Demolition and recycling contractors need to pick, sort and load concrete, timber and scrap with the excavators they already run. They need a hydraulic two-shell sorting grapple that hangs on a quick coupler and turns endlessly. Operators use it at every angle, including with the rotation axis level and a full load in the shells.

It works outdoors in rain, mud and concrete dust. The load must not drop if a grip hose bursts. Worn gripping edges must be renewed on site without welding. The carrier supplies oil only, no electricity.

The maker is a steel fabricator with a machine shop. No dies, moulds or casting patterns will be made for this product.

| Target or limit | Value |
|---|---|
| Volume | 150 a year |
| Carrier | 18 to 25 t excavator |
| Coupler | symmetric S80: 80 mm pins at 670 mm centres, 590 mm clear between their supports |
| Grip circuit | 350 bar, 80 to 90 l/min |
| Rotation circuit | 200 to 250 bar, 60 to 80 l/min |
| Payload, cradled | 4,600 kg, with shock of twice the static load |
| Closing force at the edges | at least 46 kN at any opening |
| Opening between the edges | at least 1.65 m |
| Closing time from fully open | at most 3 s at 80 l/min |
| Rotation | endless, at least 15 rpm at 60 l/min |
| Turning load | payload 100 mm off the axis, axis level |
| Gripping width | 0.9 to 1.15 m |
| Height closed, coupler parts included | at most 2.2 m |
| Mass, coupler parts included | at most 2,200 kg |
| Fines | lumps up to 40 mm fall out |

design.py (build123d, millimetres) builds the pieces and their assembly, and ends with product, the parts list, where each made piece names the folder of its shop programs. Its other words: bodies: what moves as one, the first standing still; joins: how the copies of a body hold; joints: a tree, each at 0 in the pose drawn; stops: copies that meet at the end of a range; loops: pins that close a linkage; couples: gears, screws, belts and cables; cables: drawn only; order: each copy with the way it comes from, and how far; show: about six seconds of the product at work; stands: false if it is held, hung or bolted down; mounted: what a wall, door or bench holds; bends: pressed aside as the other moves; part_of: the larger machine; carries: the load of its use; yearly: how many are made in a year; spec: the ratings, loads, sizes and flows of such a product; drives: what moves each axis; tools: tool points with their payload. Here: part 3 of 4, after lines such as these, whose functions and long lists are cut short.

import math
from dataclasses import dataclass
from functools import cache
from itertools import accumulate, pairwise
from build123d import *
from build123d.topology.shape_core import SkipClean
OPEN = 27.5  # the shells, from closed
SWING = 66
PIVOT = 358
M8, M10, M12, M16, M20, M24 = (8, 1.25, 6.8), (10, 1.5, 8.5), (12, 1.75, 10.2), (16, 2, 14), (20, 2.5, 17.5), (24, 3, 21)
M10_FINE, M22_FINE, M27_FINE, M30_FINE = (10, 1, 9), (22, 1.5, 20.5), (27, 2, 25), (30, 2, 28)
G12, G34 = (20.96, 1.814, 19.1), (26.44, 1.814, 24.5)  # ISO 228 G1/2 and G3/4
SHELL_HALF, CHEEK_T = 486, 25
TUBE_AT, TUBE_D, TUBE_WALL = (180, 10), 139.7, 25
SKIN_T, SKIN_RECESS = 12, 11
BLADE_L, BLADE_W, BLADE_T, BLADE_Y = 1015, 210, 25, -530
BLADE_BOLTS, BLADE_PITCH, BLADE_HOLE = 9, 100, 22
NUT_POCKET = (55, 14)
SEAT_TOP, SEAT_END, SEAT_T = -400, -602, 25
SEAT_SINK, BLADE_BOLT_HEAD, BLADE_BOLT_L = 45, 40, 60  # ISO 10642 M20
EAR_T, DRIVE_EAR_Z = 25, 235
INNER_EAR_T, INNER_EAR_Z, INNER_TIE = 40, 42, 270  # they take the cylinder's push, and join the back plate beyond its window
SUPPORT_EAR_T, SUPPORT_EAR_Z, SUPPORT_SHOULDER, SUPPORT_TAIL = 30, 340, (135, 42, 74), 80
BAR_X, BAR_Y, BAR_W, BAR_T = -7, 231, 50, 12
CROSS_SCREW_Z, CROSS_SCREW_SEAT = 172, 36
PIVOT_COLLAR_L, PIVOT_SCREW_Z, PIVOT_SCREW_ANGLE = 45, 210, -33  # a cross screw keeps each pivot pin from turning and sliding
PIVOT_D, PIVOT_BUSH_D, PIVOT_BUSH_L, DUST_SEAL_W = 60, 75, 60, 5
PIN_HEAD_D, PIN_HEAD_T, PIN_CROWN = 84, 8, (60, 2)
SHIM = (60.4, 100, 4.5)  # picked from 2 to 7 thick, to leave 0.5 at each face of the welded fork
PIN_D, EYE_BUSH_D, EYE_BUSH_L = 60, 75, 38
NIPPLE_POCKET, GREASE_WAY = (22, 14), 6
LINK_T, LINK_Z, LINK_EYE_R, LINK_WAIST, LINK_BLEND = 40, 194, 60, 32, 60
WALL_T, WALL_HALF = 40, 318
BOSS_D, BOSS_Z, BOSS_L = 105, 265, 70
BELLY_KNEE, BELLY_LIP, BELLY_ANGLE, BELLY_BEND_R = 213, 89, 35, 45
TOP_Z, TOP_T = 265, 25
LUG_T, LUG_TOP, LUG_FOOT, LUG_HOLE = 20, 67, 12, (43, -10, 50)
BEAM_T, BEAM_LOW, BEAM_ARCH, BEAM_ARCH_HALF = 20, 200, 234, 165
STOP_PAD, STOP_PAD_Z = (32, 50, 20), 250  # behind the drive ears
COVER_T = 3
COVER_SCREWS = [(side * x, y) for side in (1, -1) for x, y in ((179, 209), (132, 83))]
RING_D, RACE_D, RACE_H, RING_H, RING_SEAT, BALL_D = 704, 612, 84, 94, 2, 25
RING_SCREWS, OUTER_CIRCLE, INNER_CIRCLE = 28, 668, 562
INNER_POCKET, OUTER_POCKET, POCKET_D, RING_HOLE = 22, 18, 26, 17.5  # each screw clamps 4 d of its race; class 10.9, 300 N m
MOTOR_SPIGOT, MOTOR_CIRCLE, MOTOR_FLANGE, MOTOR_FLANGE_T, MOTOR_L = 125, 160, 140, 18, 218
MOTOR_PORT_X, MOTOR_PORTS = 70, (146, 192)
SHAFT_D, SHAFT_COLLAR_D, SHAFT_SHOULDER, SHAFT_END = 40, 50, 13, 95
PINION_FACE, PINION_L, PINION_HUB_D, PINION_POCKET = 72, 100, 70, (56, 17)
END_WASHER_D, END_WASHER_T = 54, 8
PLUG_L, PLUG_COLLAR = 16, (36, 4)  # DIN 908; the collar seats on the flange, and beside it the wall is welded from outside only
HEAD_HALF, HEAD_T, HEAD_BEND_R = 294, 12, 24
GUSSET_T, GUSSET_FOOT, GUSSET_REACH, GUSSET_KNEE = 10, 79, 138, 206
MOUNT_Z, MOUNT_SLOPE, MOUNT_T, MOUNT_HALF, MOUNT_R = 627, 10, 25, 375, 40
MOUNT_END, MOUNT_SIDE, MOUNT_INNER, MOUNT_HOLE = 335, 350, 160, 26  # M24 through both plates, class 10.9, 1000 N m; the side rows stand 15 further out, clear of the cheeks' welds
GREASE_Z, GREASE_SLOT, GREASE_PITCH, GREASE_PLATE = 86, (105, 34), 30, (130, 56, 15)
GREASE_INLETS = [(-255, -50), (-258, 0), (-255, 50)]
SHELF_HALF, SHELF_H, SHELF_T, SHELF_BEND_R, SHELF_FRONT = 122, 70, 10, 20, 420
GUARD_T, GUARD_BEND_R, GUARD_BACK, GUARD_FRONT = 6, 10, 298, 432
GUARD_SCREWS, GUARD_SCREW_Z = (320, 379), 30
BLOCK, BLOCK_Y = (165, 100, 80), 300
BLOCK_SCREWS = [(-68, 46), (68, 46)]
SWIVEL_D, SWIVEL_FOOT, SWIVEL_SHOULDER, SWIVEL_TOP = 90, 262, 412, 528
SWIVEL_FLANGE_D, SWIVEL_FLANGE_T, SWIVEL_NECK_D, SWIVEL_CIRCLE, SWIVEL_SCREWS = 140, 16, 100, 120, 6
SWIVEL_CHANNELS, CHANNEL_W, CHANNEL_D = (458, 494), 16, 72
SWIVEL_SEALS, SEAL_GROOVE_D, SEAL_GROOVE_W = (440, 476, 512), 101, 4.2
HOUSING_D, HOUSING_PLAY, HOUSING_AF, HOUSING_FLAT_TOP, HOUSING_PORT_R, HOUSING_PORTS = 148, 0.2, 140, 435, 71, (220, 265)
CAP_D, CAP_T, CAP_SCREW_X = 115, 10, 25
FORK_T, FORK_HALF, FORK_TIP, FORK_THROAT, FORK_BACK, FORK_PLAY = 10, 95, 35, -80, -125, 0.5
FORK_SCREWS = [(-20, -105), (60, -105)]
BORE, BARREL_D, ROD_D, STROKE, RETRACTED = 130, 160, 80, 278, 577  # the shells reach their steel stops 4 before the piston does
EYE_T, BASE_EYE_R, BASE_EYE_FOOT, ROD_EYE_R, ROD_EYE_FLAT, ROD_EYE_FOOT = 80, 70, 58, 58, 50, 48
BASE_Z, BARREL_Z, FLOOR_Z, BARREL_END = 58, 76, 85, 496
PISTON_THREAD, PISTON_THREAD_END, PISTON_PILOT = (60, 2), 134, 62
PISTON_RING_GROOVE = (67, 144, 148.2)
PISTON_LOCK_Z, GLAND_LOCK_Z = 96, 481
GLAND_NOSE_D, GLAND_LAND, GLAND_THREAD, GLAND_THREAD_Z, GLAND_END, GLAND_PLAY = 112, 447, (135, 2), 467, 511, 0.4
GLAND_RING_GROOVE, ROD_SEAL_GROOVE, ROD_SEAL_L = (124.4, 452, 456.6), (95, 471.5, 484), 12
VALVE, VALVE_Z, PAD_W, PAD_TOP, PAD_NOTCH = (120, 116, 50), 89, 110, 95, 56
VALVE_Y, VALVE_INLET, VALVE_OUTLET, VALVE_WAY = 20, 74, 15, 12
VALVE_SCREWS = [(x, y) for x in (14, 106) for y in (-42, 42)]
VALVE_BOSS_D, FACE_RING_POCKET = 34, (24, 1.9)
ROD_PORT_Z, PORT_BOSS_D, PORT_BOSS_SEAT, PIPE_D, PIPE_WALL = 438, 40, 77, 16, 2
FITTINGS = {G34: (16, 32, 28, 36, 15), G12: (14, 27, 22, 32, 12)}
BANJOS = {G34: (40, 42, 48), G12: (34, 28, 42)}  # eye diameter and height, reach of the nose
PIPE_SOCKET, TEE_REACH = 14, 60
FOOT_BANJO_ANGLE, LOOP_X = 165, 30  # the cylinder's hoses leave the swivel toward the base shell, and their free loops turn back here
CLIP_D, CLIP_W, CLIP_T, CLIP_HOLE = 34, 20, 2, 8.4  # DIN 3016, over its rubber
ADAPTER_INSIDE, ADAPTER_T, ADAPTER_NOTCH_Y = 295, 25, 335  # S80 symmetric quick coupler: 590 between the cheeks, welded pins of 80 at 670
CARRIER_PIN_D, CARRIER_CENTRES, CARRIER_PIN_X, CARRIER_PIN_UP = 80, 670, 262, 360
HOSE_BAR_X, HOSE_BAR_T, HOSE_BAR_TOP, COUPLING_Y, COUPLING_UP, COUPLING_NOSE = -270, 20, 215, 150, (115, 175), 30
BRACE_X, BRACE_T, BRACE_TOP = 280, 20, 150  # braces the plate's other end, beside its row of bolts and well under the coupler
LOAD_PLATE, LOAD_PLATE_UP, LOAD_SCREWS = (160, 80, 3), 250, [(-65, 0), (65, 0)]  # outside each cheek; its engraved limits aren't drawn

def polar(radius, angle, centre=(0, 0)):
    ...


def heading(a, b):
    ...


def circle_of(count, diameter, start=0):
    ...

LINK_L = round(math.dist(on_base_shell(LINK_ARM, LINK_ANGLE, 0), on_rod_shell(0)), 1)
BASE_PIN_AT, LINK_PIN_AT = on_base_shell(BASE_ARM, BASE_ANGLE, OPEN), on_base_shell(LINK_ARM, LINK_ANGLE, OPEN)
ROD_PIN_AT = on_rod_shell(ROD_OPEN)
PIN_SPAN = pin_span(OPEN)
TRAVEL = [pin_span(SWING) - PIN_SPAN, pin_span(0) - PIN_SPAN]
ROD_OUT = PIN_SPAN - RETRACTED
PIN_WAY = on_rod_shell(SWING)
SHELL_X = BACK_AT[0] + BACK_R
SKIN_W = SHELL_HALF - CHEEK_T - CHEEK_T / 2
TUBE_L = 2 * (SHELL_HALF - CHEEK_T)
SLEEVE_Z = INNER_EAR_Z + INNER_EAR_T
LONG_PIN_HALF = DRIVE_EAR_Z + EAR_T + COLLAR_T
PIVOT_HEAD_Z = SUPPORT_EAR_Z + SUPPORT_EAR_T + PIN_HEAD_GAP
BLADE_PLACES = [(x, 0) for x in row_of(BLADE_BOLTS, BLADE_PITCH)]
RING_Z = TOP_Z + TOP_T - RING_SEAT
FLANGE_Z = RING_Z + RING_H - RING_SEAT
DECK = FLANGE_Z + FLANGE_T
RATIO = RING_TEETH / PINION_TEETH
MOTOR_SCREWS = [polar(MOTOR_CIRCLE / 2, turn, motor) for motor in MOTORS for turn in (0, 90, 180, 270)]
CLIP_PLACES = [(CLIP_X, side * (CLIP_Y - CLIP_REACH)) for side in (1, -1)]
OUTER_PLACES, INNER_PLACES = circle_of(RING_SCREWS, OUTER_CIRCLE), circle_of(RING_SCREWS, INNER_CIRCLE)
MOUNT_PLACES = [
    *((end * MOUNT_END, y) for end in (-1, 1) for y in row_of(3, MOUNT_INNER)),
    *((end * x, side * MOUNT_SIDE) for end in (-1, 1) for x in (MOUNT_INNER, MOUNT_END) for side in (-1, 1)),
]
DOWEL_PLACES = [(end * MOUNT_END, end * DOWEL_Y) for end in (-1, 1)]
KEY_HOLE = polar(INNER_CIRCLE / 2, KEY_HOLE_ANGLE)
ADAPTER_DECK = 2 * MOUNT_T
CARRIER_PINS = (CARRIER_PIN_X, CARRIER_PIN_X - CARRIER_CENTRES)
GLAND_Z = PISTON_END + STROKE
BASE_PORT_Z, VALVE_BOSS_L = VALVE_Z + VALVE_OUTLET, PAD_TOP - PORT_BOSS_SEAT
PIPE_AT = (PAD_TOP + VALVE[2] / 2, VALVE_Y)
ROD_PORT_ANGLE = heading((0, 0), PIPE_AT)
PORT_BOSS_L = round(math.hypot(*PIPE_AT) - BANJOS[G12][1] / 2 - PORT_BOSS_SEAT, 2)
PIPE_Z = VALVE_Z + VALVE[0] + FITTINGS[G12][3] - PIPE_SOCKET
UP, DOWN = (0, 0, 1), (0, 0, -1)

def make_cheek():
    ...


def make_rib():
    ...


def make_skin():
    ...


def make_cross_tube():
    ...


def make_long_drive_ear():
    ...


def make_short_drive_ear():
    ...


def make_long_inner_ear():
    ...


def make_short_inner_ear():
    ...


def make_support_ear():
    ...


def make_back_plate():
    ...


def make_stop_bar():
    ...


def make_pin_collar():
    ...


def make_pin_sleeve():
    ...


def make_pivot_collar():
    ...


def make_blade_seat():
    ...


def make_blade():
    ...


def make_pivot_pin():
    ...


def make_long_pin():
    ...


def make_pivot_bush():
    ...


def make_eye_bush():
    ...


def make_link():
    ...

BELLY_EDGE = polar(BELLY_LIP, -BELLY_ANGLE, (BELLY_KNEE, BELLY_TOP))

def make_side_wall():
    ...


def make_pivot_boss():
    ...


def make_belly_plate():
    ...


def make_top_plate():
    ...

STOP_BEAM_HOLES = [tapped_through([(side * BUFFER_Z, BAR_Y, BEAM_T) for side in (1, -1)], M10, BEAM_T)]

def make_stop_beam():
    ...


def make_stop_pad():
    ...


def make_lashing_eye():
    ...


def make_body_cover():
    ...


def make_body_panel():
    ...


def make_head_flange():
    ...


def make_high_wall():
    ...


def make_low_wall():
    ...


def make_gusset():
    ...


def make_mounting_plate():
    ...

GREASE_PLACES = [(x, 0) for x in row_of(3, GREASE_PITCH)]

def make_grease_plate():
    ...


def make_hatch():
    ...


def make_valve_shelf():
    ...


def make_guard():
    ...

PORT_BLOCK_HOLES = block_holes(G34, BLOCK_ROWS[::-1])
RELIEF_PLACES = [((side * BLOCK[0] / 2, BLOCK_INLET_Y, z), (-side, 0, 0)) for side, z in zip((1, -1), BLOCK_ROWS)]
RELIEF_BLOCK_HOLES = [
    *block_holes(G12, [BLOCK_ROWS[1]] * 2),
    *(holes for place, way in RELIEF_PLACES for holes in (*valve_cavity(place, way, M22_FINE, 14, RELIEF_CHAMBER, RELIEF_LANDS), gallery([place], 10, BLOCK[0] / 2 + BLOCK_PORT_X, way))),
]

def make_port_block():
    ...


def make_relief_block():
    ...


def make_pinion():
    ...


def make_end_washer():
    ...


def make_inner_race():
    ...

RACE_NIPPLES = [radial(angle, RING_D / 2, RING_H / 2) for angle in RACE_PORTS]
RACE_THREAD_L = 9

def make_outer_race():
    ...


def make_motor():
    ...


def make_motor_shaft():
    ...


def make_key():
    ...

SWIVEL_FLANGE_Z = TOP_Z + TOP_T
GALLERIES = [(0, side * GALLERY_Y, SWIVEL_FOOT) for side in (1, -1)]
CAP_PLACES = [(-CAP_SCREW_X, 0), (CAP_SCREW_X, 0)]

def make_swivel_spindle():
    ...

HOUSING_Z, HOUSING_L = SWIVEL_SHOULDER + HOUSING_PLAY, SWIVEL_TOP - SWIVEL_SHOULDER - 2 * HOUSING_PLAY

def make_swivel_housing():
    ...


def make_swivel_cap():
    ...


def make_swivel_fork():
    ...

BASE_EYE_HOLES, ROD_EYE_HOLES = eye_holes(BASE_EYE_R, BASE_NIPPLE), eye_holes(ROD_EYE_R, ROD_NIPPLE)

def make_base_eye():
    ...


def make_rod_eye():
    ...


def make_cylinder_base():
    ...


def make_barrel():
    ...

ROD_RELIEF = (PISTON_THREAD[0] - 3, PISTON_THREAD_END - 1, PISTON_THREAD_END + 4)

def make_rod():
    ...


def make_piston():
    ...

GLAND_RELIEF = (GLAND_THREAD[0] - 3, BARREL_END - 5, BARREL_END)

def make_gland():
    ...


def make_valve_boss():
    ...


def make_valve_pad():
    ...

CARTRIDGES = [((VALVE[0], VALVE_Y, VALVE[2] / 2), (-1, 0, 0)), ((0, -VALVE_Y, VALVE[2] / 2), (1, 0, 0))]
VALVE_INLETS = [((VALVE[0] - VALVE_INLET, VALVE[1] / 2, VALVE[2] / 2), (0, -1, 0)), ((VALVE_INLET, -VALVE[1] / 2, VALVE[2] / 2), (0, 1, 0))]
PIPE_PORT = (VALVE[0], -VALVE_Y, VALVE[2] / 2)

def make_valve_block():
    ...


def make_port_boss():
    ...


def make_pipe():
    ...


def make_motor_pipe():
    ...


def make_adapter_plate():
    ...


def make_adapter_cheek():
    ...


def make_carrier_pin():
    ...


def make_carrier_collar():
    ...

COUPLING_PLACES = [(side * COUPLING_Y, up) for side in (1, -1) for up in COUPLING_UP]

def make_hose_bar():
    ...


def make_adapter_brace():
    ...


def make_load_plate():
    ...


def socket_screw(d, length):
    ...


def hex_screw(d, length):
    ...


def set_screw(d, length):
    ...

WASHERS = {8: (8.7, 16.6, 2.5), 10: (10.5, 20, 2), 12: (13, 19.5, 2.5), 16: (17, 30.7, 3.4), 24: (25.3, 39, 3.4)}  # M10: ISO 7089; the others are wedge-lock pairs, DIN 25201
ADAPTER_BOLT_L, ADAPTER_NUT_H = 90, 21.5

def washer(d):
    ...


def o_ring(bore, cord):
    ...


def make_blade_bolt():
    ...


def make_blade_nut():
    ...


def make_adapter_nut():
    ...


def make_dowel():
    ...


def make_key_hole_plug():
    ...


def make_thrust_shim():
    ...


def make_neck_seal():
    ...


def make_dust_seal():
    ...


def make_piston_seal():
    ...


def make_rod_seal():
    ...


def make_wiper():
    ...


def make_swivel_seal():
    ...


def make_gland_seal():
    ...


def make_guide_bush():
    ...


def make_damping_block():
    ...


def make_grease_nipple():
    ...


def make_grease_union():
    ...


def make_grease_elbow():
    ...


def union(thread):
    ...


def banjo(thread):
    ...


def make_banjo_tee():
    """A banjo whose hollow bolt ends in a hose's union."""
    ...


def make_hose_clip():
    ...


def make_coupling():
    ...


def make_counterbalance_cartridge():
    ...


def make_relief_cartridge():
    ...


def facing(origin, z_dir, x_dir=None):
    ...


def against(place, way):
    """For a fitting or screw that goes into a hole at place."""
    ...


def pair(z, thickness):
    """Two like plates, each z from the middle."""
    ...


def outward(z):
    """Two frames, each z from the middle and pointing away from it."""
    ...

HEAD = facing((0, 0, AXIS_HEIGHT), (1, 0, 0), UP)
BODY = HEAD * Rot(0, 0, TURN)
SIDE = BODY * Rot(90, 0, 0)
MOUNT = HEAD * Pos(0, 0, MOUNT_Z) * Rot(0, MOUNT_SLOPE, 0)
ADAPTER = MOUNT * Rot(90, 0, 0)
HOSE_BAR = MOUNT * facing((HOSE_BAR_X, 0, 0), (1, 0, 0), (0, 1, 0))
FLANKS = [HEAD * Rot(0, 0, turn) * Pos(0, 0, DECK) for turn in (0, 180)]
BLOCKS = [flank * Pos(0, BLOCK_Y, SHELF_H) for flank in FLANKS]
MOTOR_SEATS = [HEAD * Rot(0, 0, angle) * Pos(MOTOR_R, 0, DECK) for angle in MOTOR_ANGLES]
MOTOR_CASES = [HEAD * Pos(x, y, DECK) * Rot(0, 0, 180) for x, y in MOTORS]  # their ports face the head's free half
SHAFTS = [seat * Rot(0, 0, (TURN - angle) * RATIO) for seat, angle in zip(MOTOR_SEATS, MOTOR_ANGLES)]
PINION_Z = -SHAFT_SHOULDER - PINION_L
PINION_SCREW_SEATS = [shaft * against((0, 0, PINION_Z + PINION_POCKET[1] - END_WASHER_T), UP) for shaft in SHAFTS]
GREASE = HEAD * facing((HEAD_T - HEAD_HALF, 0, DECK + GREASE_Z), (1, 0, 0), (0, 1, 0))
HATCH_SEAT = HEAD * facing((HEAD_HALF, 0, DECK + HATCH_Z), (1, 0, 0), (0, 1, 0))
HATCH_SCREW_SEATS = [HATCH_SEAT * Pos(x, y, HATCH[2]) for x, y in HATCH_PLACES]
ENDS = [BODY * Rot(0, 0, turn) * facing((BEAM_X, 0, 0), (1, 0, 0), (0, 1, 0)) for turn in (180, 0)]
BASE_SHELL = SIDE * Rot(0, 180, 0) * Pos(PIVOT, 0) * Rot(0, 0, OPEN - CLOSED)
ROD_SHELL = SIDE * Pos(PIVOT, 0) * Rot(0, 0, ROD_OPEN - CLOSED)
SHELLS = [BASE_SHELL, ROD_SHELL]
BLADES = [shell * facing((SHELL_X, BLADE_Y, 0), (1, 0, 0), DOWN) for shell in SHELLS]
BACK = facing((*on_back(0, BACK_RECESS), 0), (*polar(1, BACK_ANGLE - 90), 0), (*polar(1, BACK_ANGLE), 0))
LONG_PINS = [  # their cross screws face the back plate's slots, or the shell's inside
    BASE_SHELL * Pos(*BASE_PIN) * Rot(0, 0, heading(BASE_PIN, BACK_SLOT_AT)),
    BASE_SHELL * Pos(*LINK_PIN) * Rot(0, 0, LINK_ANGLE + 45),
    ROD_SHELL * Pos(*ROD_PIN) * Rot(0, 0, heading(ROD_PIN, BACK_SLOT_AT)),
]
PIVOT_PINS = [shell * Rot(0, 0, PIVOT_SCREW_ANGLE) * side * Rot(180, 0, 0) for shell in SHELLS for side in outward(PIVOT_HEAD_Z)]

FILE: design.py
CROSS_SCREWS = [
    *(pin * facing((CROSS_SCREW_SEAT, 0, side * CROSS_SCREW_Z), (1, 0, 0)) for pin in LONG_PINS for side in (1, -1)),
    *(pin * facing((CROSS_SCREW_SEAT, 0, PIVOT_HEAD_Z - PIVOT_SCREW_Z), (1, 0, 0)) for pin in PIVOT_PINS),
]
BOSSES = [SIDE * Pos(x, 0) * side for x in (-PIVOT, PIVOT) for side in outward(BOSS_Z)]
LINKS = [SIDE * Pos(*LINK_PIN_AT) * Rot(0, 0, heading(LINK_PIN_AT, ROD_PIN_AT)) * side for side in pair(LINK_Z, LINK_T)]
BASE_EYE = SIDE * Pos(*BASE_PIN_AT) * Rot(0, 0, heading(BASE_PIN_AT, ROD_PIN_AT))
ROD_EYE = BASE_EYE * Pos(PIN_SPAN, 0)
BARREL = BASE_EYE * Rot(0, 90, 0)
ROD = BARREL * Pos(0, 0, ROD_OUT)
PAD = BARREL * facing((PAD_TOP, 0, VALVE_Z), (1, 0, 0), UP)
PORT_BOSS = BARREL * Rot(0, 0, ROD_PORT_ANGLE) * facing((PORT_BOSS_SEAT, 0, ROD_PORT_Z), (1, 0, 0), DOWN)
COVER_SEATS = [SIDE * Pos(x, y) * side for x, y in COVER_SCREWS for side in outward(WALL_HALF + 2 * COVER_T)]
GUARD_SEATS = [flank * facing((side * (SHELF_HALF + GUARD_T), y, GUARD_SCREW_Z), (side, 0, 0)) for flank in FLANKS for side in (1, -1) for y in GUARD_SCREWS]
MOUNT_SEATS = [MOUNT * Pos(x, y, ADAPTER_DECK) for x, y in MOUNT_PLACES]
LOAD_PLATES = [ADAPTER * Pos(0, LOAD_PLATE_UP) * side for side in outward(ADAPTER_INSIDE + ADAPTER_T)]
LOAD_SEATS = [plate * Pos(x, y, LOAD_PLATE[2]) for plate in LOAD_PLATES for x, y in LOAD_SCREWS]
NUT_SEATS = [MOUNT * Pos(x, y) * Rot(180, 0, 0) for x, y in MOUNT_PLACES]
NIPPLES = [
    *(pin * against((0, 0, NIPPLE_POCKET[1] - PIN_HEAD_T), UP) for pin in PIVOT_PINS),
    *(pin * side for pin in LONG_PINS for side in outward(LONG_PIN_HALF - NIPPLE_POCKET[1])),
    *(eye * Pos(0, 0, -EYE_T / 2) * against(holes[1].places[0], holes[1].way) for eye, holes in ((BASE_EYE, BASE_EYE_HOLES), (ROD_EYE, ROD_EYE_HOLES))),
    *(GREASE * against((x, y, 0), UP) for x, y in GREASE_PLACES),
    *(HEAD * Pos(0, 0, RING_Z) * against(place, way) for (place,), way in RACE_NIPPLES),
]
LARGE_UNIONS = [BLOCKS[0] * against(place, holes.way) for holes in PORT_BLOCK_HOLES if holes.thread for place in holes.places]  # port block in, out
SMALL_UNIONS = [  # relief block in, out; the cylinder's pipe
    *(BLOCKS[1] * against(place, holes.way) for holes in RELIEF_BLOCK_HOLES if holes.thread == G12 for place in holes.places),
    PAD * against(PIPE_PORT, (-1, 0, 0)),
]
LARGE_BANJOS = [  # swivel's foot, cylinder valve, swivel's housing
    *(BODY * facing(foot, DOWN, (*polar(1, angle), 0)) for foot, angle in zip(GALLERIES, (FOOT_BANJO_ANGLE, -FOOT_BANJO_ANGLE))),
    *(PAD * facing(place, -Vector(way), (1, 0, 0)) for place, way in VALVE_INLETS),
    *(HEAD * Rot(0, 0, angle) * facing((HOUSING_PORT_R, 0, z), (1, 0, 0), (0, 1, 0)) for angle, z in zip(HOUSING_PORTS, SWIVEL_CHANNELS)),
]
CLIPS = [BODY * facing((x, y, TOP_Z), DOWN, (0, y, 0)) for x, y in CLIP_PLACES]
TEES = [MOTOR_CASES[0] * facing((-MOTOR_PORT_X, 0, z), (-1, 0, 0), (0, 1, 0)) for z in MOTOR_PORTS]
SMALL_BANJOS = [  # second motor, cylinder's rod side
    *(MOTOR_CASES[1] * facing((-MOTOR_PORT_X, 0, z), (-1, 0, 0), (0, -1, 0)) for z in MOTOR_PORTS),
    PORT_BOSS * Pos(0, 0, PORT_BOSS_L),
]


def placed(piece, places):
    return [place * piece for place in places]


def on_shells(*places):
    return [shell * place for shell in SHELLS for place in places]


if __name__ == "__main__":
    assembly = Compound(children=[
        MOUNT * Pos(0, 0, MOUNT_T) * make_adapter_plate(),  # Adapter plate-1
        *placed(make_adapter_cheek(), [ADAPTER * side for side in pair(ADAPTER_INSIDE, ADAPTER_T)]),  # Adapter cheek
        *placed(make_carrier_pin(), [ADAPTER * Pos(x, CARRIER_PIN_UP) for x in CARRIER_PINS]),  # Carrier pin
        *placed(make_carrier_collar(), [ADAPTER * Pos(x, CARRIER_PIN_UP) * side for x in CARRIER_PINS for side in outward(ADAPTER_INSIDE + ADAPTER_T)]),  # Carrier collar
        HOSE_BAR * make_hose_bar(),  # Hose bar-1
        MOUNT * facing((BRACE_X, 0, 0), (1, 0, 0), (0, 1, 0)) * make_adapter_brace(),  # Adapter brace-1

        *placed(make_coupling(), [HOSE_BAR * Pos(x, y, HOSE_BAR_T) for x, y in COUPLING_PLACES]),  # Coupling
        *placed(make_load_plate(), LOAD_PLATES),  # Load plate
        *placed(washer(8), LOAD_SEATS),  # Load plate washer
        *placed(hex_screw(8, 16), [seat * Pos(0, 0, WASHERS[8][2]) for seat in LOAD_SEATS]),  # Load plate screw
        *placed(washer(24), MOUNT_SEATS + NUT_SEATS),  # Adapter washer
        *placed(socket_screw(24, ADAPTER_BOLT_L), [seat * Pos(0, 0, WASHERS[24][2]) for seat in MOUNT_SEATS]),  # Adapter bolt
        *placed(make_adapter_nut(), [seat * Pos(0, 0, WASHERS[24][2]) for seat in NUT_SEATS]),  # Adapter nut
        *placed(make_dowel(), [MOUNT * Pos(x, y) for x, y in DOWEL_PLACES]),  # Dowel
        MOUNT * make_mounting_plate(),  # Mounting plate-1
        HEAD * Pos(0, 0, FLANGE_Z) * make_head_flange(),  # Head flange-1
        HEAD * Pos(0, 0, FLANGE_Z) * make_neck_seal(),  # Neck seal-1
        HEAD * Pos(*KEY_HOLE, DECK) * make_key_hole_plug(),  # Key hole plug-1
        FLANKS[0] * facing((0, -HEAD_HALF, 0), (0, 1, 0), (-1, 0, 0)) * make_high_wall(),  # High wall-1
        FLANKS[1] * facing((0, -HEAD_HALF, 0), (0, 1, 0), (-1, 0, 0)) * make_low_wall(),  # Low wall-1
        *placed(make_gusset(), [HEAD * Rot(0, 0, angle) * Pos(HEAD_HALF, GUSSET_T / 2, DECK) * Rot(90, 0, 0) for angle in (135, 225)]),  # Gusset
        GREASE * make_grease_plate(),  # Grease plate-1
        *placed(make_grease_union(), [GREASE * Pos(x, y, GREASE_PLATE[2]) for x, y in GREASE_PLACES]),  # Grease union
        *placed(make_grease_elbow(), [HEAD * Pos(x, y, DECK) for x, y in GREASE_INLETS]),  # Grease elbow
        HATCH_SEAT * make_hatch(),  # Hatch-1
        *placed(washer(8), HATCH_SCREW_SEATS),  # Hatch washer
        *placed(hex_screw(8, 16), [seat * Pos(0, 0, WASHERS[8][2]) for seat in HATCH_SCREW_SEATS]),  # Hatch screw
        *placed(make_valve_shelf(), [flank * facing((SHELF_HALF, 0, 0), (-1, 0, 0), UP) for flank in FLANKS]),  # Valve shelf
        *placed(make_guard(), [flank * facing((-SHELF_HALF - GUARD_T, GUARD_BACK, 0), (1, 0, 0), (0, 1, 0)) for flank in FLANKS]),  # Guard
        *placed(washer(10), GUARD_SEATS),  # Guard washer
        *placed(hex_screw(10, 20), [seat * Pos(0, 0, WASHERS[10][2]) for seat in GUARD_SEATS]),  # Guard screw
        BLOCKS[0] * make_port_block(),  # Port block-1
        BLOCKS[1] * make_relief_block(),  # Relief block-1
        *placed(make_relief_cartridge(), [BLOCKS[1] * against(*cavity) for cavity in RELIEF_PLACES]),  # Relief cartridge
        *placed(socket_screw(10, 90), [block * Pos(x, y, BLOCK[2]) for block in BLOCKS for x, y in BLOCK_SCREWS]),  # Block screw
        *placed(union(G34), LARGE_UNIONS),  # Large union
        *placed(union(G12), SMALL_UNIONS),  # Small union
        *placed(banjo(G34), LARGE_BANJOS),  # Large banjo
        *placed(banjo(G12), SMALL_BANJOS),  # Small banjo
        *placed(make_banjo_tee(), TEES),  # Banjo tee
        *placed(make_motor_pipe(), [tee * facing((BANJOS[G12][2] - PIPE_SOCKET, 0, BANJOS[G12][1] / 2), (1, 0, 0)) for tee in TEES]),  # Motor pipe
        *placed(make_motor(), MOTOR_CASES),  # Motor
        *placed(socket_screw(12, 40), [HEAD * Pos(x, y, DECK + MOTOR_FLANGE_T) for x, y in MOTOR_SCREWS]),  # Motor screw
        *placed(make_motor_shaft(), SHAFTS),  # Motor shaft
        *placed(make_key(), SHAFTS),  # Key
        *placed(make_pinion(), [shaft * Pos(0, 0, PINION_Z) for shaft in SHAFTS]),  # Pinion
        *placed(make_end_washer(), [shaft * Pos(0, 0, PINION_Z + PINION_POCKET[1] - END_WASHER_T) for shaft in SHAFTS]),  # End washer
        *placed(washer(12), PINION_SCREW_SEATS),  # Pinion washer
        *placed(hex_screw(12, 30), [seat * Pos(0, 0, WASHERS[12][2]) for seat in PINION_SCREW_SEATS]),  # Pinion screw
        HEAD * Pos(0, 0, RING_Z) * make_outer_race(),  # Outer race-1
        BODY * Pos(0, 0, RING_Z) * make_inner_race(),  # Inner race-1
        *placed(socket_screw(16, 90), [HEAD * against((x, y, RING_Z + RING_H - RACE_H + OUTER_POCKET), UP) for x, y in OUTER_PLACES]),  # Outer race screw
        *placed(socket_screw(16, 80), [BODY * Pos(x, y, RING_Z + RACE_H - INNER_POCKET) for x, y in INNER_PLACES]),  # Inner race screw
        BODY * make_swivel_spindle(),  # Swivel spindle-1
        *placed(socket_screw(10, 35), [BODY * Pos(x, y, SWIVEL_FLANGE_Z + SWIVEL_FLANGE_T) for x, y in circle_of(SWIVEL_SCREWS, SWIVEL_CIRCLE)]),  # Spindle screw
        HEAD * Pos(0, 0, HOUSING_Z) * make_swivel_housing(),  # Swivel housing-1
        *placed(make_swivel_seal(), [HEAD * Pos(0, 0, z - SEAL_GROOVE_W / 2) for z in SWIVEL_SEALS]),  # Swivel seal
        BODY * Pos(0, 0, SWIVEL_TOP) * make_swivel_cap(),  # Swivel cap-1
        *placed(hex_screw(10, 25), [BODY * Pos(x, y, SWIVEL_TOP + CAP_T) for x, y in CAP_PLACES]),  # Cap screw
        HEAD * Pos(0, 0, DECK) * make_swivel_fork(),  # Swivel fork-1
        *placed(socket_screw(10, 25), [HEAD * Pos(x, y, DECK + FORK_T) for x, y in FORK_SCREWS]),  # Fork screw
        BODY * Pos(0, 0, TOP_Z) * make_top_plate(),  # Top plate-1
        *placed(make_hose_clip(), CLIPS),  # Hose clip
        *placed(washer(8), [clip * Pos(0, 0, CLIP_T) for clip in CLIPS]),  # Clip washer
        *placed(hex_screw(8, 16), [clip * Pos(0, 0, CLIP_T + WASHERS[8][2]) for clip in CLIPS]),  # Clip screw
        *placed(make_side_wall(), [SIDE * side for side in pair(WALL_HALF - WALL_T, WALL_T)]),  # Side wall
        *placed(make_pivot_boss(), BOSSES),  # Pivot boss
        *placed(make_pivot_bush(), [boss * Pos(0, 0, DUST_SEAL_W) for boss in BOSSES]),  # Pivot bush
        *placed(make_dust_seal(), [boss * end for boss in BOSSES for end in (Pos(0, 0, 0), Pos(0, 0, BOSS_L) * Rot(180, 0, 0))]),  # Dust seal
        *placed(make_thrust_shim(), [boss * Pos(0, 0, z) for boss in BOSSES for z in (-SHIM[2], BOSS_L)]),  # Thrust shim
        SIDE * facing((-BELLY_EDGE[0], BELLY_EDGE[1], 0), (*polar(1, BELLY_ANGLE - 90), 0), (*polar(1, BELLY_ANGLE), 0)) * make_belly_plate(),  # Belly plate-1
        *placed(make_stop_beam(), ENDS),  # Stop beam
        *placed(make_stop_pad(), [end * Pos(side * STOP_PAD_Z, BAR_Y, BEAM_T) for end in ENDS for side in (1, -1)]),  # Stop pad
        *placed(make_damping_block(), [end * Pos(place) for end in ENDS for place in STOP_BEAM_HOLES[0].places]),  # Damping block
        *placed(make_lashing_eye(), [BODY * Rot(0, 0, turn) * Pos(WALL_HALF, LUG_T / 2) * Rot(90, 0, 0) for turn in (-90, 90)]),  # Lashing eye
        *placed(make_body_panel(), [SIDE * side for side in pair(WALL_HALF, COVER_T)]),  # Body panel
        *placed(make_body_cover(), [SIDE * side for side in pair(WALL_HALF + COVER_T, COVER_T)]),  # Body cover
        *placed(washer(16), COVER_SEATS),  # Cover washer
        *placed(hex_screw(16, 30), [seat * Pos(0, 0, WASHERS[16][2]) for seat in COVER_SEATS]),  # Cover screw
        *placed(make_cross_tube(), on_shells(Pos(*TUBE_AT))),  # Cross tube
        *placed(make_rib(), on_shells(Pos(0, 0, -CHEEK_T / 2))),  # Rib
        *placed(make_skin(), on_shells(*(facing((SHELL_X - SKIN_RECESS, SEAT_TOP, side * (CHEEK_T + SKIN_W) / 2), (-1, 0, 0), (0, 1, 0)) for side in (1, -1)))),  # Skin
        *placed(make_cheek(), on_shells(*pair(TUBE_L / 2, CHEEK_T))),  # Cheek
        *placed(make_support_ear(), on_shells(*pair(SUPPORT_EAR_Z, SUPPORT_EAR_T))),  # Support ear
        *placed(make_long_drive_ear(), [BASE_SHELL * side for side in pair(DRIVE_EAR_Z, EAR_T)]),  # Long drive ear
        *placed(make_long_inner_ear(), [BASE_SHELL * side for side in pair(INNER_EAR_Z, INNER_EAR_T)]),  # Long inner ear
        *placed(make_short_drive_ear(), [ROD_SHELL * side for side in pair(DRIVE_EAR_Z, EAR_T)]),  # Short drive ear
        *placed(make_short_inner_ear(), [ROD_SHELL * side for side in pair(INNER_EAR_Z, INNER_EAR_T)]),  # Short inner ear
        *placed(make_pin_sleeve(), [pin * side for pin in LONG_PINS for side in outward(SLEEVE_Z)]),  # Pin sleeve
        *placed(make_pin_collar(), [pin * side for pin in LONG_PINS for side in outward(DRIVE_EAR_Z + EAR_T)]),  # Pin collar
        *placed(make_back_plate(), on_shells(BACK)),  # Back plate
        *placed(make_stop_bar(), on_shells(Pos(BAR_X - BAR_T / 2, BAR_Y))),  # Stop bar
        *placed(make_blade_seat(), [blade * Rot(0, 180, 0) for blade in BLADES]),  # Blade seat
        *placed(make_blade(), BLADES),  # Blade
        *placed(make_blade_bolt(), [blade * against((x, y, (SEAT_SINK - BLADE_BOLT_HEAD) / 2 - SEAT_T), UP) for blade in BLADES for x, y in BLADE_PLACES]),  # Blade bolt
        *placed(make_blade_nut(), [blade * Pos(x, y, BLADE_T - NUT_POCKET[1]) for blade in BLADES for x, y in BLADE_PLACES]),  # Blade nut
        *placed(make_pivot_pin(), PIVOT_PINS),  # Pivot pin
        *placed(make_pivot_collar(), [pin * Pos(0, 0, PIVOT_HEAD_Z - DRIVE_EAR_Z) for pin in PIVOT_PINS]),  # Pivot collar
        *placed(make_long_pin(), LONG_PINS),  # Long pin
        *placed(socket_screw(12, 80), CROSS_SCREWS),  # Cross screw
        *placed(make_grease_nipple(), NIPPLES),  # Grease nipple
        *placed(make_link(), LINKS),  # Link
        *placed(make_eye_bush(), [*(link * Pos(x, 0, (LINK_T - EYE_BUSH_L) / 2) for link in LINKS for x in (0, LINK_L)), *(eye * side for eye in (BASE_EYE, ROD_EYE) for side in outward(EYE_T / 2 - EYE_BUSH_L))]),  # Eye bush
        BASE_EYE * Pos(0, 0, -EYE_T / 2) * make_base_eye(),  # Base eye-1
        BARREL * make_cylinder_base(),  # Cylinder base-1
        BARREL * make_barrel(),  # Barrel-1
        BARREL * make_gland(),  # Gland-1
        BARREL * Pos(0, 0, GLAND_Z) * make_guide_bush(),  # Guide bush-1
        BARREL * make_rod_seal(),  # Rod seal-1
        BARREL * make_wiper(),  # Wiper-1
        BARREL * Pos(0, 0, GLAND_RING_GROOVE[1]) * make_gland_seal(),  # Gland seal-1
        BARREL * facing((0, GLAND_THREAD[0] / 2 + 12, GLAND_LOCK_Z), (0, 1, 0)) * set_screw(8, 12),  # Lock screw-1
        PAD * Pos(VALVE_OUTLET, 0, -VALVE_BOSS_L) * make_valve_boss(),  # Valve boss-1
        PAD * make_valve_pad(),  # Valve pad-1
        PAD * make_valve_block(),  # Valve block-1
        PAD * Pos(VALVE_OUTLET, 0, FACE_RING_POCKET[1] / 2) * o_ring(19, 2.5),  # Valve ring-1
        *placed(make_counterbalance_cartridge(), [PAD * against(*cavity) for cavity in CARTRIDGES]),  # Counterbalance cartridge
        *placed(socket_screw(10, 65), [PAD * Pos(x, y, VALVE[2]) for x, y in VALVE_SCREWS]),  # Valve screw
        PORT_BOSS * make_port_boss(),  # Port boss-1
        BARREL * Pos(*PIPE_AT, PIPE_Z) * make_pipe(),  # Pipe-1
        ROD * make_rod(),  # Rod-1
        ROD_EYE * Pos(0, 0, -EYE_T / 2) * make_rod_eye(),  # Rod eye-1
        ROD * make_piston(),  # Piston-1
        ROD * make_piston_seal(),  # Piston seal-1
        ROD * Pos(0, 0, sum(PISTON_RING_GROOVE[1:]) / 2) * o_ring(61.5, 3),  # Piston ring-1
        ROD * facing((0, PISTON_THREAD[0] / 2 + 12, PISTON_LOCK_Z), (0, 1, 0)) * set_screw(8, 12),  # Lock screw-2
    ])


# ---- The product
def spot(frame, *point):
    return [round(v, 2) for v in (frame * Pos(*point)).position]


def way(frame, *direction):
    return [round(v, 5) for v in ((frame * Pos(*direction)).position - frame.position).normalized()]


def copies(piece, *numbers):
    return [f"{piece}-{n}" for n in numbers]


def run(piece, count, group=0):
    """The copies of one group, where each group has count of them."""
    return copies(piece, *range(group * count + 1, (group + 1) * count + 1))


BLACK, YELLOW, ZINC, STEEL = "#24272c paint", "#eea414 paint", "zinc steel", "steel"
S235, S355, WEAR, ALLOY, CASE = "mild steel S235", "structural steel S355", "wear steel 450 HB", "alloy steel 42CrMo4", "case-hardening steel 16MnCr5"
MADE = {
    (S355, BLACK): [
        "Adapter plate", "Adapter cheek", "Carrier collar", "Hose bar", "Adapter brace", "Mounting plate", "Head flange", "High wall", "Low wall", "Gusset", "Grease plate", "Valve shelf",
        "Top plate", "Side wall", "Pivot boss", "Stop beam", "Lashing eye", "Cross tube", "Support ear", "Long drive ear", "Long inner ear", "Short drive ear", "Short inner ear",
        "Pin sleeve", "Pin collar", "Pivot collar", "Back plate", "Stop bar", "Stop pad", "Link", "Base eye", "Cylinder base", "Barrel", "Valve pad", "Valve boss", "Port boss", "Rod eye",
    ],
    (WEAR, BLACK): ["Belly plate", "Rib", "Skin", "Cheek", "Blade seat"],
    (WEAR, YELLOW): ["Blade"],
    (S235, BLACK): ["Hatch", "Body cover"],
    (S235, YELLOW): ["Guard", "Body panel", "Load plate"],
    (S355, ZINC): ["Port block", "Relief block", "Valve block", "Pipe", "Motor pipe", "Swivel cap", "Swivel fork", "End washer"],
    (S355, "chrome"): ["Rod"],
    (S355, STEEL): ["Piston"],
    (ALLOY, BLACK): ["Carrier pin"],
    (ALLOY, "blackened steel"): ["Pivot pin", "Long pin"],
    (ALLOY, "chrome"): ["Swivel spindle"],
    (CASE, STEEL): ["Pinion", "Pivot bush", "Eye bush"],
    ("ductile iron", BLACK): ["Gland", "Swivel housing"],
}
STANDARD = {
    "Adapter nut": "ISO4032 M24", "Hatch screw": "ISO4017 M8x16", "Guard washer": "ISO7089 M10", "Guard screw": "ISO4017 M10x20",
    "Block screw": "ISO4762 M10x90", "Motor screw": "ISO4762 M12x40", "Pinion screw": "ISO4017 M12x30", "Outer race screw": "ISO4762 M16x90", "Inner race screw": "ISO4762 M16x80",
    "Spindle screw": "ISO4762 M10x35", "Cap screw": "ISO4017 M10x25", "Fork screw": "ISO4762 M10x25", "Cover screw": "ISO4017 M16x30",
    "Cross screw": "ISO4762 M12x80", "Lock screw": "ISO4026 M8x12", "Valve screw": "ISO4762 M10x65", "Clip screw": "ISO4017 M8x16", "Load plate screw": "ISO4017 M8x16",
    "Valve ring": "ORING 19x2.5", "Piston ring": "ORING 61.5x3",
}


def thread(male, size, start, end):
    ends = [(0, 0, end) if isinstance(end, (int, float)) else end for end in (start, end)]
    return {"male": male, "d": size[0], "pitch": size[1], "from": list(ends[0]), "to": list(ends[1])}


def bought(name, grams, *threads, material="steel", finish=ZINC):
    return {"bought": name, "material": material, "finish": finish, "grams": grams, "threads": list(threads)}


def rubber(name, grams, *threads):
    return bought(name, grams, *threads, material="rubber NBR", finish="black rubber")


RING = "four-point ball slewing bearing 704 x 94, inner gear module 6 with 83 teeth"
MOTOR = "orbital hydraulic motor 315 cm3, 200 bar, 950 N m"
pieces = {name: {"folder": name.lower().replace(" ", "_"), "material": material, "finish": finish} for (material, finish), names in MADE.items() for name in names}
pieces |= {name: {"bought": size} for name, size in STANDARD.items()}
pieces |= {
    "Outer race": bought(RING, 57000, *(thread(False, M10_FINE, place, tuple(Vector(place) + Vector(way) * RACE_THREAD_L)) for (place,), way in RACE_NIPPLES), finish=BLACK),
    "Inner race": bought(RING, 58000, finish="blackened steel"),
    "Motor": bought(MOTOR, 19500, *(thread(False, G12, (-MOTOR_PORT_X, 0, z), (20 - MOTOR_PORT_X, 0, z)) for z in MOTOR_PORTS), finish=BLACK),
    "Motor shaft": bought(MOTOR, 2000, thread(False, M12, -SHAFT_END, 28 - SHAFT_END), finish=STEEL),
    "Key": bought("parallel key DIN 6885 A 12x8x70", 50, finish=STEEL),
    "Coupling": bought("flat-face hydraulic coupling nipple DN16, M27x2 bulkhead", 620, thread(True, M27_FINE, 0, -HOSE_BAR_T)),
    "Large union": bought("hydraulic straight union G3/4, 400 bar", 190, thread(True, G34, 0, -FITTINGS[G34][0])),
    "Small union": bought("hydraulic straight union G1/2, 400 bar", 110, thread(True, G12, 0, -FITTINGS[G12][0])),
    "Large banjo": bought("hydraulic banjo fitting G3/4, 400 bar", 500, thread(True, G34, 0, -FITTINGS[G34][0])),
    "Small banjo": bought("hydraulic banjo fitting G1/2, 400 bar", 260, thread(True, G12, 0, -FITTINGS[G12][0])),
    "Banjo tee": bought("hydraulic banjo tee G1/2, 400 bar", 320, thread(True, G12, 0, -FITTINGS[G12][0])),
    "Hose clip": bought("rubber-lined P-clip DIN 3016 26x20", 40),
    "Counterbalance cartridge": bought("counterbalance valve cartridge M27x2 with its seals and back-up rings, 420 bar, 150 l/min", 340, thread(True, M27_FINE, 0, -16)),
    "Relief cartridge": bought("relief valve cartridge M22x1.5 with its seals, set to 210 bar, 95 l/min", 200, thread(True, M22_FINE, 0, -14)),
    "Grease nipple": bought("grease nipple DIN 71412 A M10x1", 8, thread(True, M10_FINE, 0, -5.5)),
    "Grease union": bought("grease line union M10x1", 20, thread(True, M10_FINE, 0, -7)),
    "Grease elbow": bought("grease line elbow M10x1", 32, thread(True, M10_FINE, 0, -7)),
    "Blade bolt": bought("countersunk socket screw M20x60, class 10.9", 172, thread(True, M20, -10, -BLADE_BOLT_L)),
    "Blade nut": bought("all-metal locking nut M20, class 10", 65, thread(False, M20, 0, 20)),
    "Adapter bolt": bought("socket screw M24x90, class 10.9", 420, thread(True, M24, 60 - ADAPTER_BOLT_L, -ADAPTER_BOLT_L)),
    "Adapter washer": bought("wedge-lock washer pair DIN 25201 for M24", 18),
    "Cover washer": bought("wedge-lock washer pair DIN 25201 for M16, wide", 13),
    "Pinion washer": bought("wedge-lock washer pair DIN 25201 for M12", 3),
    **dict.fromkeys(("Hatch washer", "Clip washer", "Load plate washer"), bought("wedge-lock washer pair DIN 25201 for M8, wide", 3)),
    "Dowel": bought("hardened dowel 25x45", 170, finish=STEEL),
    "Key hole plug": bought("socket screw plug with collar DIN 908 M30x2", 100, thread(True, M30_FINE, 0, -PLUG_L)),
    "Thrust shim": bought("hardened bucket shim 60x100x4.5", 175, material="spring steel", finish="blackened steel"),
    "Guide bush": bought("wrapped bronze bush 80x85x30", 165, material="phosphor bronze", finish="bronze"),
    "Dust seal": rubber("pin dust seal 60x75x5", 9),
    "Neck seal": rubber("radial lip seal 100x120x12", 45),
    "Piston seal": rubber("compact piston seal with guide rings 130x110x22, 400 bar", 125),
    "Rod seal": rubber("fabric-reinforced rod U-seal 80x95x12, 400 bar", 26),
    "Swivel seal": rubber("rotary seal 90x101x4.2 with PTFE face, 350 bar", 10),
    "Gland seal": rubber("static cylinder head seal 130x124.4x4.6, 500 bar", 7),
    "Wiper": rubber("rod wiper 80x90x10, for an ISO 6195 A housing", 10),
    "Damping block": rubber("rubber buffer 50x25 with M10 stud", 95, thread(True, M10, 0, -16)),
}
for name, planned in {
    "Barrel": thread(False, GLAND_THREAD, GLAND_THREAD_Z + 2, BARREL_END),
    "Gland": thread(True, GLAND_THREAD, GLAND_THREAD_Z + 2, GLAND_RELIEF[1]),
    "Piston": thread(False, PISTON_THREAD, FLOOR_Z, PISTON_THREAD_END),
    "Rod": thread(True, PISTON_THREAD, FLOOR_Z + 2, ROD_RELIEF[1]),
}.items():
    pieces[name]["threads"] = [planned]

BODY_FRAME = [
    "Top plate-1", "Belly plate-1", *run("Side wall", 2), *run("Pivot boss", 4), *run("Pivot bush", 4), *run("Dust seal", 8), *run("Thrust shim", 8),
    *run("Stop beam", 2), *run("Stop pad", 4), *run("Damping block", 4), *run("Lashing eye", 2),
]
HOSE_CLIPS = [f"{piece}-{n}" for n in (1, 2) for piece in ("Hose clip", "Clip washer", "Clip screw")]
SPINDLE = ["Swivel spindle-1", *run("Spindle screw", SWIVEL_SCREWS), *run("Large banjo", 2), *HOSE_CLIPS]
EARS = [("Long drive ear", "Long inner ear"), ("Short drive ear", "Short inner ear")]
SHELL_PINS = [(0, 1), (2,)]


def shell_copies(k):
    counts = {
        "Cross tube": 1, "Rib": 1, "Skin": 2, "Cheek": 2, "Support ear": 2, "Back plate": 1, "Stop bar": 1, "Blade seat": 1, "Blade": 1, "Blade bolt": BLADE_BOLTS, "Blade nut": BLADE_BOLTS,
        "Pivot pin": 2, "Pivot collar": 2, "Grease nipple": 2,
    }
    names = [name for piece, count in counts.items() for name in run(piece, count, k)] + [name for ear in EARS[k] for name in run(ear, 2)] + run("Cross screw", 2, k + len(LONG_PINS))
    for n in SHELL_PINS[k]:
        names += [f"Long pin-{n + 1}", *run("Pin sleeve", 2, n), *run("Pin collar", 2, n), *run("Cross screw", 2, n), *run("Grease nipple", 2, n + 2)]
    return names


bodies = {
    "head": ["Head flange-1"],
    "body": [
        *BODY_FRAME, *run("Body panel", 2), *run("Body cover", 2), *run("Cover washer", 8), *run("Cover screw", 8), "Inner race-1", *run("Inner race screw", RING_SCREWS),
        *SPINDLE, "Swivel cap-1", *run("Cap screw", 2),
    ],
    **{f"pinion {n}": [f"{piece}-{n}" for piece in ("Motor shaft", "Key", "Pinion", "End washer", "Pinion washer", "Pinion screw")] for n in (1, 2)},
    "base shell": shell_copies(0),
    "rod shell": shell_copies(1),
    **{f"link {k + 1}": [f"Link-{k + 1}", *run("Eye bush", 2, k)] for k in (0, 1)},
    "barrel": [
        "Barrel-1", "Base eye-1", "Cylinder base-1", "Gland-1", "Guide bush-1", "Rod seal-1", "Wiper-1", "Gland seal-1", "Lock screw-1", "Valve boss-1", "Valve pad-1", "Valve block-1", "Valve ring-1",
        *run("Counterbalance cartridge", 2), *run("Valve screw", 4), "Port boss-1", "Pipe-1", "Small union-5", "Small banjo-3", *run("Large banjo", 2, 1), *run("Eye bush", 2, 2), "Grease nipple-11",
    ],
    "rod": ["Rod-1", "Rod eye-1", "Piston-1", "Piston seal-1", "Piston ring-1", "Lock screw-2", *run("Eye bush", 2, 3), "Grease nipple-12"],
}


def joined(how, first, *others):
    return [[first, other, how] for other in others]


def shell_welds(k):
    tube, rib, seat = f"Cross tube-{k + 1}", f"Rib-{k + 1}", f"Blade seat-{k + 1}"
    welds = joined("weld", rib, tube, seat)
    for side, (skin, cheek, support, collar) in enumerate(zip(*(run(piece, 2, k) for piece in ("Skin", "Cheek", "Support ear", "Pivot collar")))):
        drive, inner = (f"{ear}-{side + 1}" for ear in EARS[k])
        welds += joined("weld", tube, cheek, support, drive, inner) + joined("weld", skin, rib, tube, seat, cheek, support, drive, inner)
        welds += joined("weld", drive, f"Back plate-{k + 1}", f"Stop bar-{k + 1}", collar, *(f"Pin collar-{2 * n + side + 1}" for n in SHELL_PINS[k]))
        welds += joined("weld", inner, f"Back plate-{k + 1}", *(f"Pin sleeve-{2 * n + side + 1}" for n in SHELL_PINS[k])) + joined("weld", cheek, seat)
    return welds

# All welds are MAG fillets, but for the groove welds of the head's two walls, the rod, the base eye's bevels and the carrier pins, and the barrel's, which goes through its whole wall
# The short screws of hatch, covers, load plates, hose clips and pinions have wedge-lock washers
# Other screws in tapped holes are set with thread locker, and ports are sealed by their fittings' own rings; neither is drawn
joins = [
    *(join for n in (1, 2) for join in joined("weld", f"Adapter cheek-{n}", "Adapter plate-1", "Hose bar-1", "Adapter brace-1", *copies("Carrier collar", n, n + 2))),
    *joined("weld", "Adapter plate-1", "Hose bar-1", "Adapter brace-1"),
    *(join for k in (0, 1) for join in joined("weld", f"Carrier pin-{k + 1}", *run("Carrier collar", 2, k))),
    *joined("weld", "Head flange-1", "High wall-1", "Low wall-1", *run("Gusset", 2), *run("Valve shelf", 2)),
    *joined("weld", "Mounting plate-1", "High wall-1", "Low wall-1", *run("Gusset", 2)),
    *joined("weld", "High wall-1", "Low wall-1", "Grease plate-1", *run("Gusset", 2)),
    *(join for n in (1, 2) for join in joined("weld", f"Side wall-{n}", "Top plate-1", "Belly plate-1", *run("Stop beam", 2), *copies("Pivot boss", n, n + 2), f"Lashing eye-{n}")),
    *joined("weld", "Top plate-1", *run("Stop beam", 2)),
    *(join for k in (0, 1) for join in joined("weld", f"Stop beam-{k + 1}", *run("Stop pad", 2, k))),
    *shell_welds(0),
    *shell_welds(1),
    *joined("weld", "Cylinder base-1", "Barrel-1", "Base eye-1"),
    *joined("weld", "Barrel-1", "Valve boss-1", "Valve pad-1", "Port boss-1"),
    *joined("weld", "Rod-1", "Rod eye-1"),
    *(join for k in range(4) for join in joined("press", f"Pivot boss-{k + 1}", f"Pivot bush-{k + 1}", *run("Dust seal", 2, k))),
    *(join for k, eye in enumerate(("Link-1", "Link-2", "Base eye-1", "Rod eye-1")) for join in joined("press", eye, *run("Eye bush", 2, k))),
    *joined("press", "Mounting plate-1", *run("Dowel", 2)),
    *joined("press", "Head flange-1", "Neck seal-1"),
    *joined("press", "Gland-1", "Guide bush-1"),
    *joined("crimp", "Pipe-1", "Small union-5", "Small banjo-3"),  # cutting rings under union nuts
    *(join for n in (1, 2) for join in joined("crimp", f"Motor pipe-{n}", f"Banjo tee-{n}", f"Small banjo-{n}")),
]


def hinge(name, on, moves, frame, axis=UP, **more):
    return {"name": name, "type": "hinge", "on": on, "moves": moves, "at": spot(frame, 0, 0, 0), "axis": way(frame, *axis), **more}


joints = [
    hinge("rotation", "head", "body", HEAD * Pos(0, 0, RING_Z + RING_H / 2)),
    *(hinge(f"pinion {k + 1}", "head", f"pinion {k + 1}", seat) for k, seat in enumerate(MOTOR_SEATS)),
    hinge("grip", "body", "base shell", BASE_SHELL, range=[-OPEN, SWING - OPEN]),
    hinge("rod shell", "body", "rod shell", ROD_SHELL),
    *(hinge(f"link {k + 1}", "base shell", f"link {k + 1}", link * Pos(0, 0, LINK_T / 2)) for k, link in enumerate(LINKS)),
    hinge("cylinder", "base shell", "barrel", BASE_EYE),
    {"name": "stroke", "type": "slide", "on": "barrel", "moves": "rod", "at": spot(BARREL, 0, 0, GLAND_Z), "axis": way(BARREL, *UP), "range": TRAVEL},
]
loops = [
    *({"between": [f"link {k + 1}", "rod shell"], "at": spot(link, LINK_L, 0, LINK_T / 2), "axis": way(SIDE, *UP)} for k, link in enumerate(LINKS)),
    {"between": ["rod", "rod shell"], "at": spot(ROD_EYE, 0, 0, 0), "axis": way(SIDE, *UP)},
]


# Two motors of 950 N m at 200 bar, 60 l/min between them; the cylinder pushes with 350 bar and takes 80 l/min
MOTOR_TORQUE, MOTOR_RPM, MESH_EFFICIENCY, GRIP_BAR = 950, 90, 0.9, 350
PUSH = GRIP_BAR / 10 * math.pi * BORE**2 / 4
PAYLOAD, CLOSING_FORCE = 4600, 46000
drives = [
    {"joint": "rotation", "by": ["Motor-1", "Motor shaft-1"], "rated": round(2 * MOTOR_TORQUE * RATIO * MESH_EFFICIENCY * 0.85, -2), "peak": round(2 * MOTOR_TORQUE * RATIO * MESH_EFFICIENCY, -2), "speed": round(6 * MOTOR_RPM / RATIO)},
    {"joint": "stroke", "by": ["Barrel-1", "Piston-1"], "rated": round(PUSH * 0.8, -3), "peak": round(PUSH * 0.95, -3), "speed": 100, "brake": True},
]


def put(names, frame=None, direction=UP, travel=100, **more):
    step = {"put": [names] if isinstance(names, str) else list(names)}
    return step | ({"from": way(frame, *direction), "travel": travel} if frame else {}) | more


def each(names, frames, direction=UP, travel=100):
    return [put(name, frame, direction, travel) for name, frame in zip(names, frames)]


def moves(frame, *steps):
    return [[round(v, 2) for v in (frame * Pos(*step)).position - frame.position] for step in steps]


def group(name, *steps):
    return {"group": name, "steps": list(steps)}


def shell_order(k):
    shell, sides = SHELLS[k], (UP, DOWN)
    steps = [put(f"Cross tube-{k + 1}"), put(f"Rib-{k + 1}", shell, UP, 520)]
    steps += [put(skin, shell, side, 500) for skin, side in zip(run("Skin", 2, k), sides)]
    steps += [put(f"Blade seat-{k + 1}", shell, (1, -1, 0), 100)]
    steps += [put(ear, shell, side, 460) for ear, side in zip(run(EARS[k][1], 2), sides)]
    steps += [put(sleeve, shell, side, 60) for n in SHELL_PINS[k] for sleeve, side in zip(run("Pin sleeve", 2, n), sides)]
    steps += [put(collar, shell, side, 60) for collar, side in zip(run("Pivot collar", 2, k), sides)]
    steps += [put(ear, shell, side, 260) for ear, side in zip(run(EARS[k][0], 2), sides)]
    steps += [put(collar, shell, side, 40) for n in SHELL_PINS[k] for collar, side in zip(run("Pin collar", 2, n), sides)]
    steps += [put(f"Back plate-{k + 1}", shell, (0.4, 1, 0), 100), put(f"Stop bar-{k + 1}", shell, (-1, 0.3, 0), 100)]
    steps += [put(name, shell, side, 160) for piece in ("Support ear", "Cheek") for name, side in zip(run(piece, 2, k), sides)]
    steps += [put(f"Blade-{k + 1}", BLADES[k], UP, 60), put(run("Blade bolt", BLADE_BOLTS, k), BLADES[k], DOWN, 80), put(run("Blade nut", BLADE_BOLTS, k), BLADES[k], UP, 40)]
    return group(f"shell {k + 1}", *steps)


def long_pin_order(n, **more):
    pin = LONG_PINS[n]
    nipples = [put(name, pin, side, 30) for name, side in zip(run("Grease nipple", 2, n + 2), (UP, DOWN))]
    return [group(f"long pin {n + 1}", put(f"Long pin-{n + 1}"), *nipples), put(f"@long pin {n + 1}", pin, UP, 620, **more), put(run("Cross screw", 2, n), pin, (1, 0, 0), 320)]


def pivot_order(n):
    pin = PIVOT_PINS[n - 1]
    return [put(f"Pivot pin-{n}", pin, DOWN, 330), put(f"Grease nipple-{n}", pin, DOWN, 150), put(f"Cross screw-{n + 2 * len(LONG_PINS)}", pin, (1, 0, 0), 320)]


def motor_order(n):
    seat = MOTOR_SEATS[n - 1]
    steps = [put([f"Motor-{n}", f"Motor shaft-{n}"]), put(f"Key-{n}", SHAFTS[n - 1], (1, 0, 0), 30), put(f"Pinion-{n}", seat, DOWN, 100)]
    steps += [put(f"{piece}-{n}", seat, DOWN, 60) for piece in ("End washer", "Pinion washer", "Pinion screw")]
    return [group(f"motor {n}", *steps), put(f"@motor {n}", HEAD, UP, 420), put(run("Motor screw", 4, n - 1), HEAD, UP, 300)]


def motor_pipe_order(n):
    steps = [put(f"Motor pipe-{n}"), put(f"Banjo tee-{n}", HEAD, (0, 1, 0), 30), put(f"Small banjo-{n}", HEAD, (0, -1, 0), 30)]
    return [group(f"motor pipe {n}", *steps), put(f"@motor pipe {n}", path=moves(HEAD, (30, 0, 0), (0, 0, 200)))]


def under_mount(piece, first, seat):
    """The copies under each edge of the mounting plate come in over that edge, and rise onto their bolts."""
    rows = {}
    for n, (x, y) in enumerate(MOUNT_PLACES, first):
        rows.setdefault((0, y) if abs(y) == MOUNT_SIDE else (x, 0), []).append(f"{piece}-{n}")
    return [put(names, path=moves(MOUNT, (0, 0, ADAPTER_DECK + WASHERS[24][2] + seat - ADAPTER_BOLT_L - 1), (*out, 0))) for out, names in rows.items()]


# Weldments are bored, tapped and painted before their bushes and fittings go in; the inner hoses go on before the covers and the adapter, the outer ones before the guards
cylinder_order = [
    group(
        "barrel",
        put("Barrel-1"), put("Cylinder base-1", BARREL, DOWN, 40), put("Base eye-1", BARREL, DOWN, 40), put("Valve boss-1", PAD, UP, 40), put("Valve pad-1", PAD, UP, 40), put("Port boss-1", PORT_BOSS, UP, 40),
        put("Eye bush-5", BASE_EYE, UP, 60), put("Eye bush-6", BASE_EYE, DOWN, 60), put("Grease nipple-11", NIPPLES[10], UP, 30),
    ),
    group("gland", put("Gland-1"), put("Guide bush-1", BARREL, DOWN, 50), put("Rod seal-1", BARREL, UP, 60), put("Wiper-1", BARREL, UP, 30), put("Gland seal-1", BARREL, DOWN, 50)),
    group("piston", put("Piston-1"), put("Piston ring-1", BARREL, UP, 30), put("Piston seal-1", BARREL, UP, 60)),
    group(
        "rod",
        put("Rod-1"), put("Rod eye-1", BARREL, UP, 40), put("Eye bush-7", BASE_EYE, UP, 60), put("Eye bush-8", BASE_EYE, DOWN, 60), put("Grease nipple-12", NIPPLES[11], UP, 30),
        put("@gland", BARREL, DOWN, 450), put("@piston", BARREL, DOWN, 90), put("Lock screw-2", BARREL, (0, 1, 0), 40),
    ),
    group(
        "valve",
        put("Valve block-1"), put("Counterbalance cartridge-1", PAD, (1, 0, 0), 100), put("Counterbalance cartridge-2", PAD, (-1, 0, 0), 100), put("Valve ring-1", PAD, DOWN, 20),
        *each(run("Large banjo", 2, 1), LARGE_BANJOS[2:4], UP, 40), put("Small union-5", PAD, (1, 0, 0), 40), put("Pipe-1", PAD, (1, 0, 0), 40), put("Small banjo-3", PAD, (1, 0, 0), 40),
    ),
    group("cylinder", put("@barrel"), put("@rod", BARREL, UP, 420), put("Lock screw-1", BARREL, (0, 1, 0), 40), put("@valve", PORT_BOSS, UP, 60), put(run("Valve screw", 4), PAD, UP, 90)),
]
body_order = group(
    "body",
    put("Top plate-1"), put("Side wall-1", BODY, DOWN), put(run("Stop beam", 2), BODY, DOWN, 120), put("Side wall-2", SIDE, DOWN), *each(run("Pivot boss", 4), BOSSES, UP, 90),
    put("Belly plate-1", BODY, DOWN), put("Lashing eye-1", SIDE, UP), put("Lashing eye-2", SIDE, DOWN), *each(run("Pivot bush", 4), BOSSES, UP, 90),
    *(put(seal, boss, side, 20) for k, boss in enumerate(BOSSES) for seal, side in zip(run("Dust seal", 2, k), (DOWN, UP))),
    *(put(shim, boss, side, 20) for k, boss in enumerate(BOSSES) for shim, side in zip(run("Thrust shim", 2, k), (DOWN, UP))),
    *(put(run(piece, 2, k), end, UP, 60) for piece in ("Stop pad", "Damping block") for k, end in enumerate(ENDS)),
)
ring_order = group("ring", put(["Inner race-1", "Outer race-1"]), *each(copies("Grease nipple", 16, 17, 18, 19), NIPPLES[15:], UP, 30), put(run("Inner race screw", RING_SCREWS), HEAD, UP, 110))
head_order = group(
    "head",
    put("Head flange-1"), put("High wall-1", HEAD), put("Grease plate-1", GREASE, UP, 40), put("Low wall-1", HEAD, (1, 0, 1)), put(run("Valve shelf", 2), HEAD, UP, 220), put(run("Gusset", 2), HEAD, UP, 300), put("Mounting plate-1", MOUNT),
    put(run("Grease elbow", 3), HEAD, UP, 30), put(run("Grease union", 3), GREASE, UP, 30), put(copies("Grease nipple", 13, 14, 15), GREASE, DOWN, 40), put(run("Dowel", 2), MOUNT, UP, 60),
    put("Neck seal-1", HEAD, DOWN, 30), put("@ring", HEAD, DOWN, 40), put(run("Outer race screw", RING_SCREWS), HEAD, DOWN, 120),
)
adapter_order = group(
    "adapter",
    put("Adapter plate-1"), put(run("Adapter cheek", 2), MOUNT), put(["Hose bar-1", "Adapter brace-1"], MOUNT, UP, 200), put(run("Carrier pin", 2), ADAPTER, UP, 680),
    put(copies("Carrier collar", 1, 3), ADAPTER, UP, 50), put(copies("Carrier collar", 2, 4), ADAPTER, DOWN, 50), put(run("Coupling", 4), HOSE_BAR, UP, 80),
    *each(run("Load plate", 2), LOAD_PLATES, UP, 40), *each(run("Load plate washer", 4), LOAD_SEATS, UP, 40), *each(run("Load plate screw", 4), LOAD_SEATS, UP, 40),
)
BODY_ASIDE = moves(SIDE, (ROD_PIN_AT[0] - PIN_WAY[0], ROD_PIN_AT[1] - PIN_WAY[1], 0))[0]
order = [
    body_order,
    shell_order(0),
    shell_order(1),
    *cylinder_order,
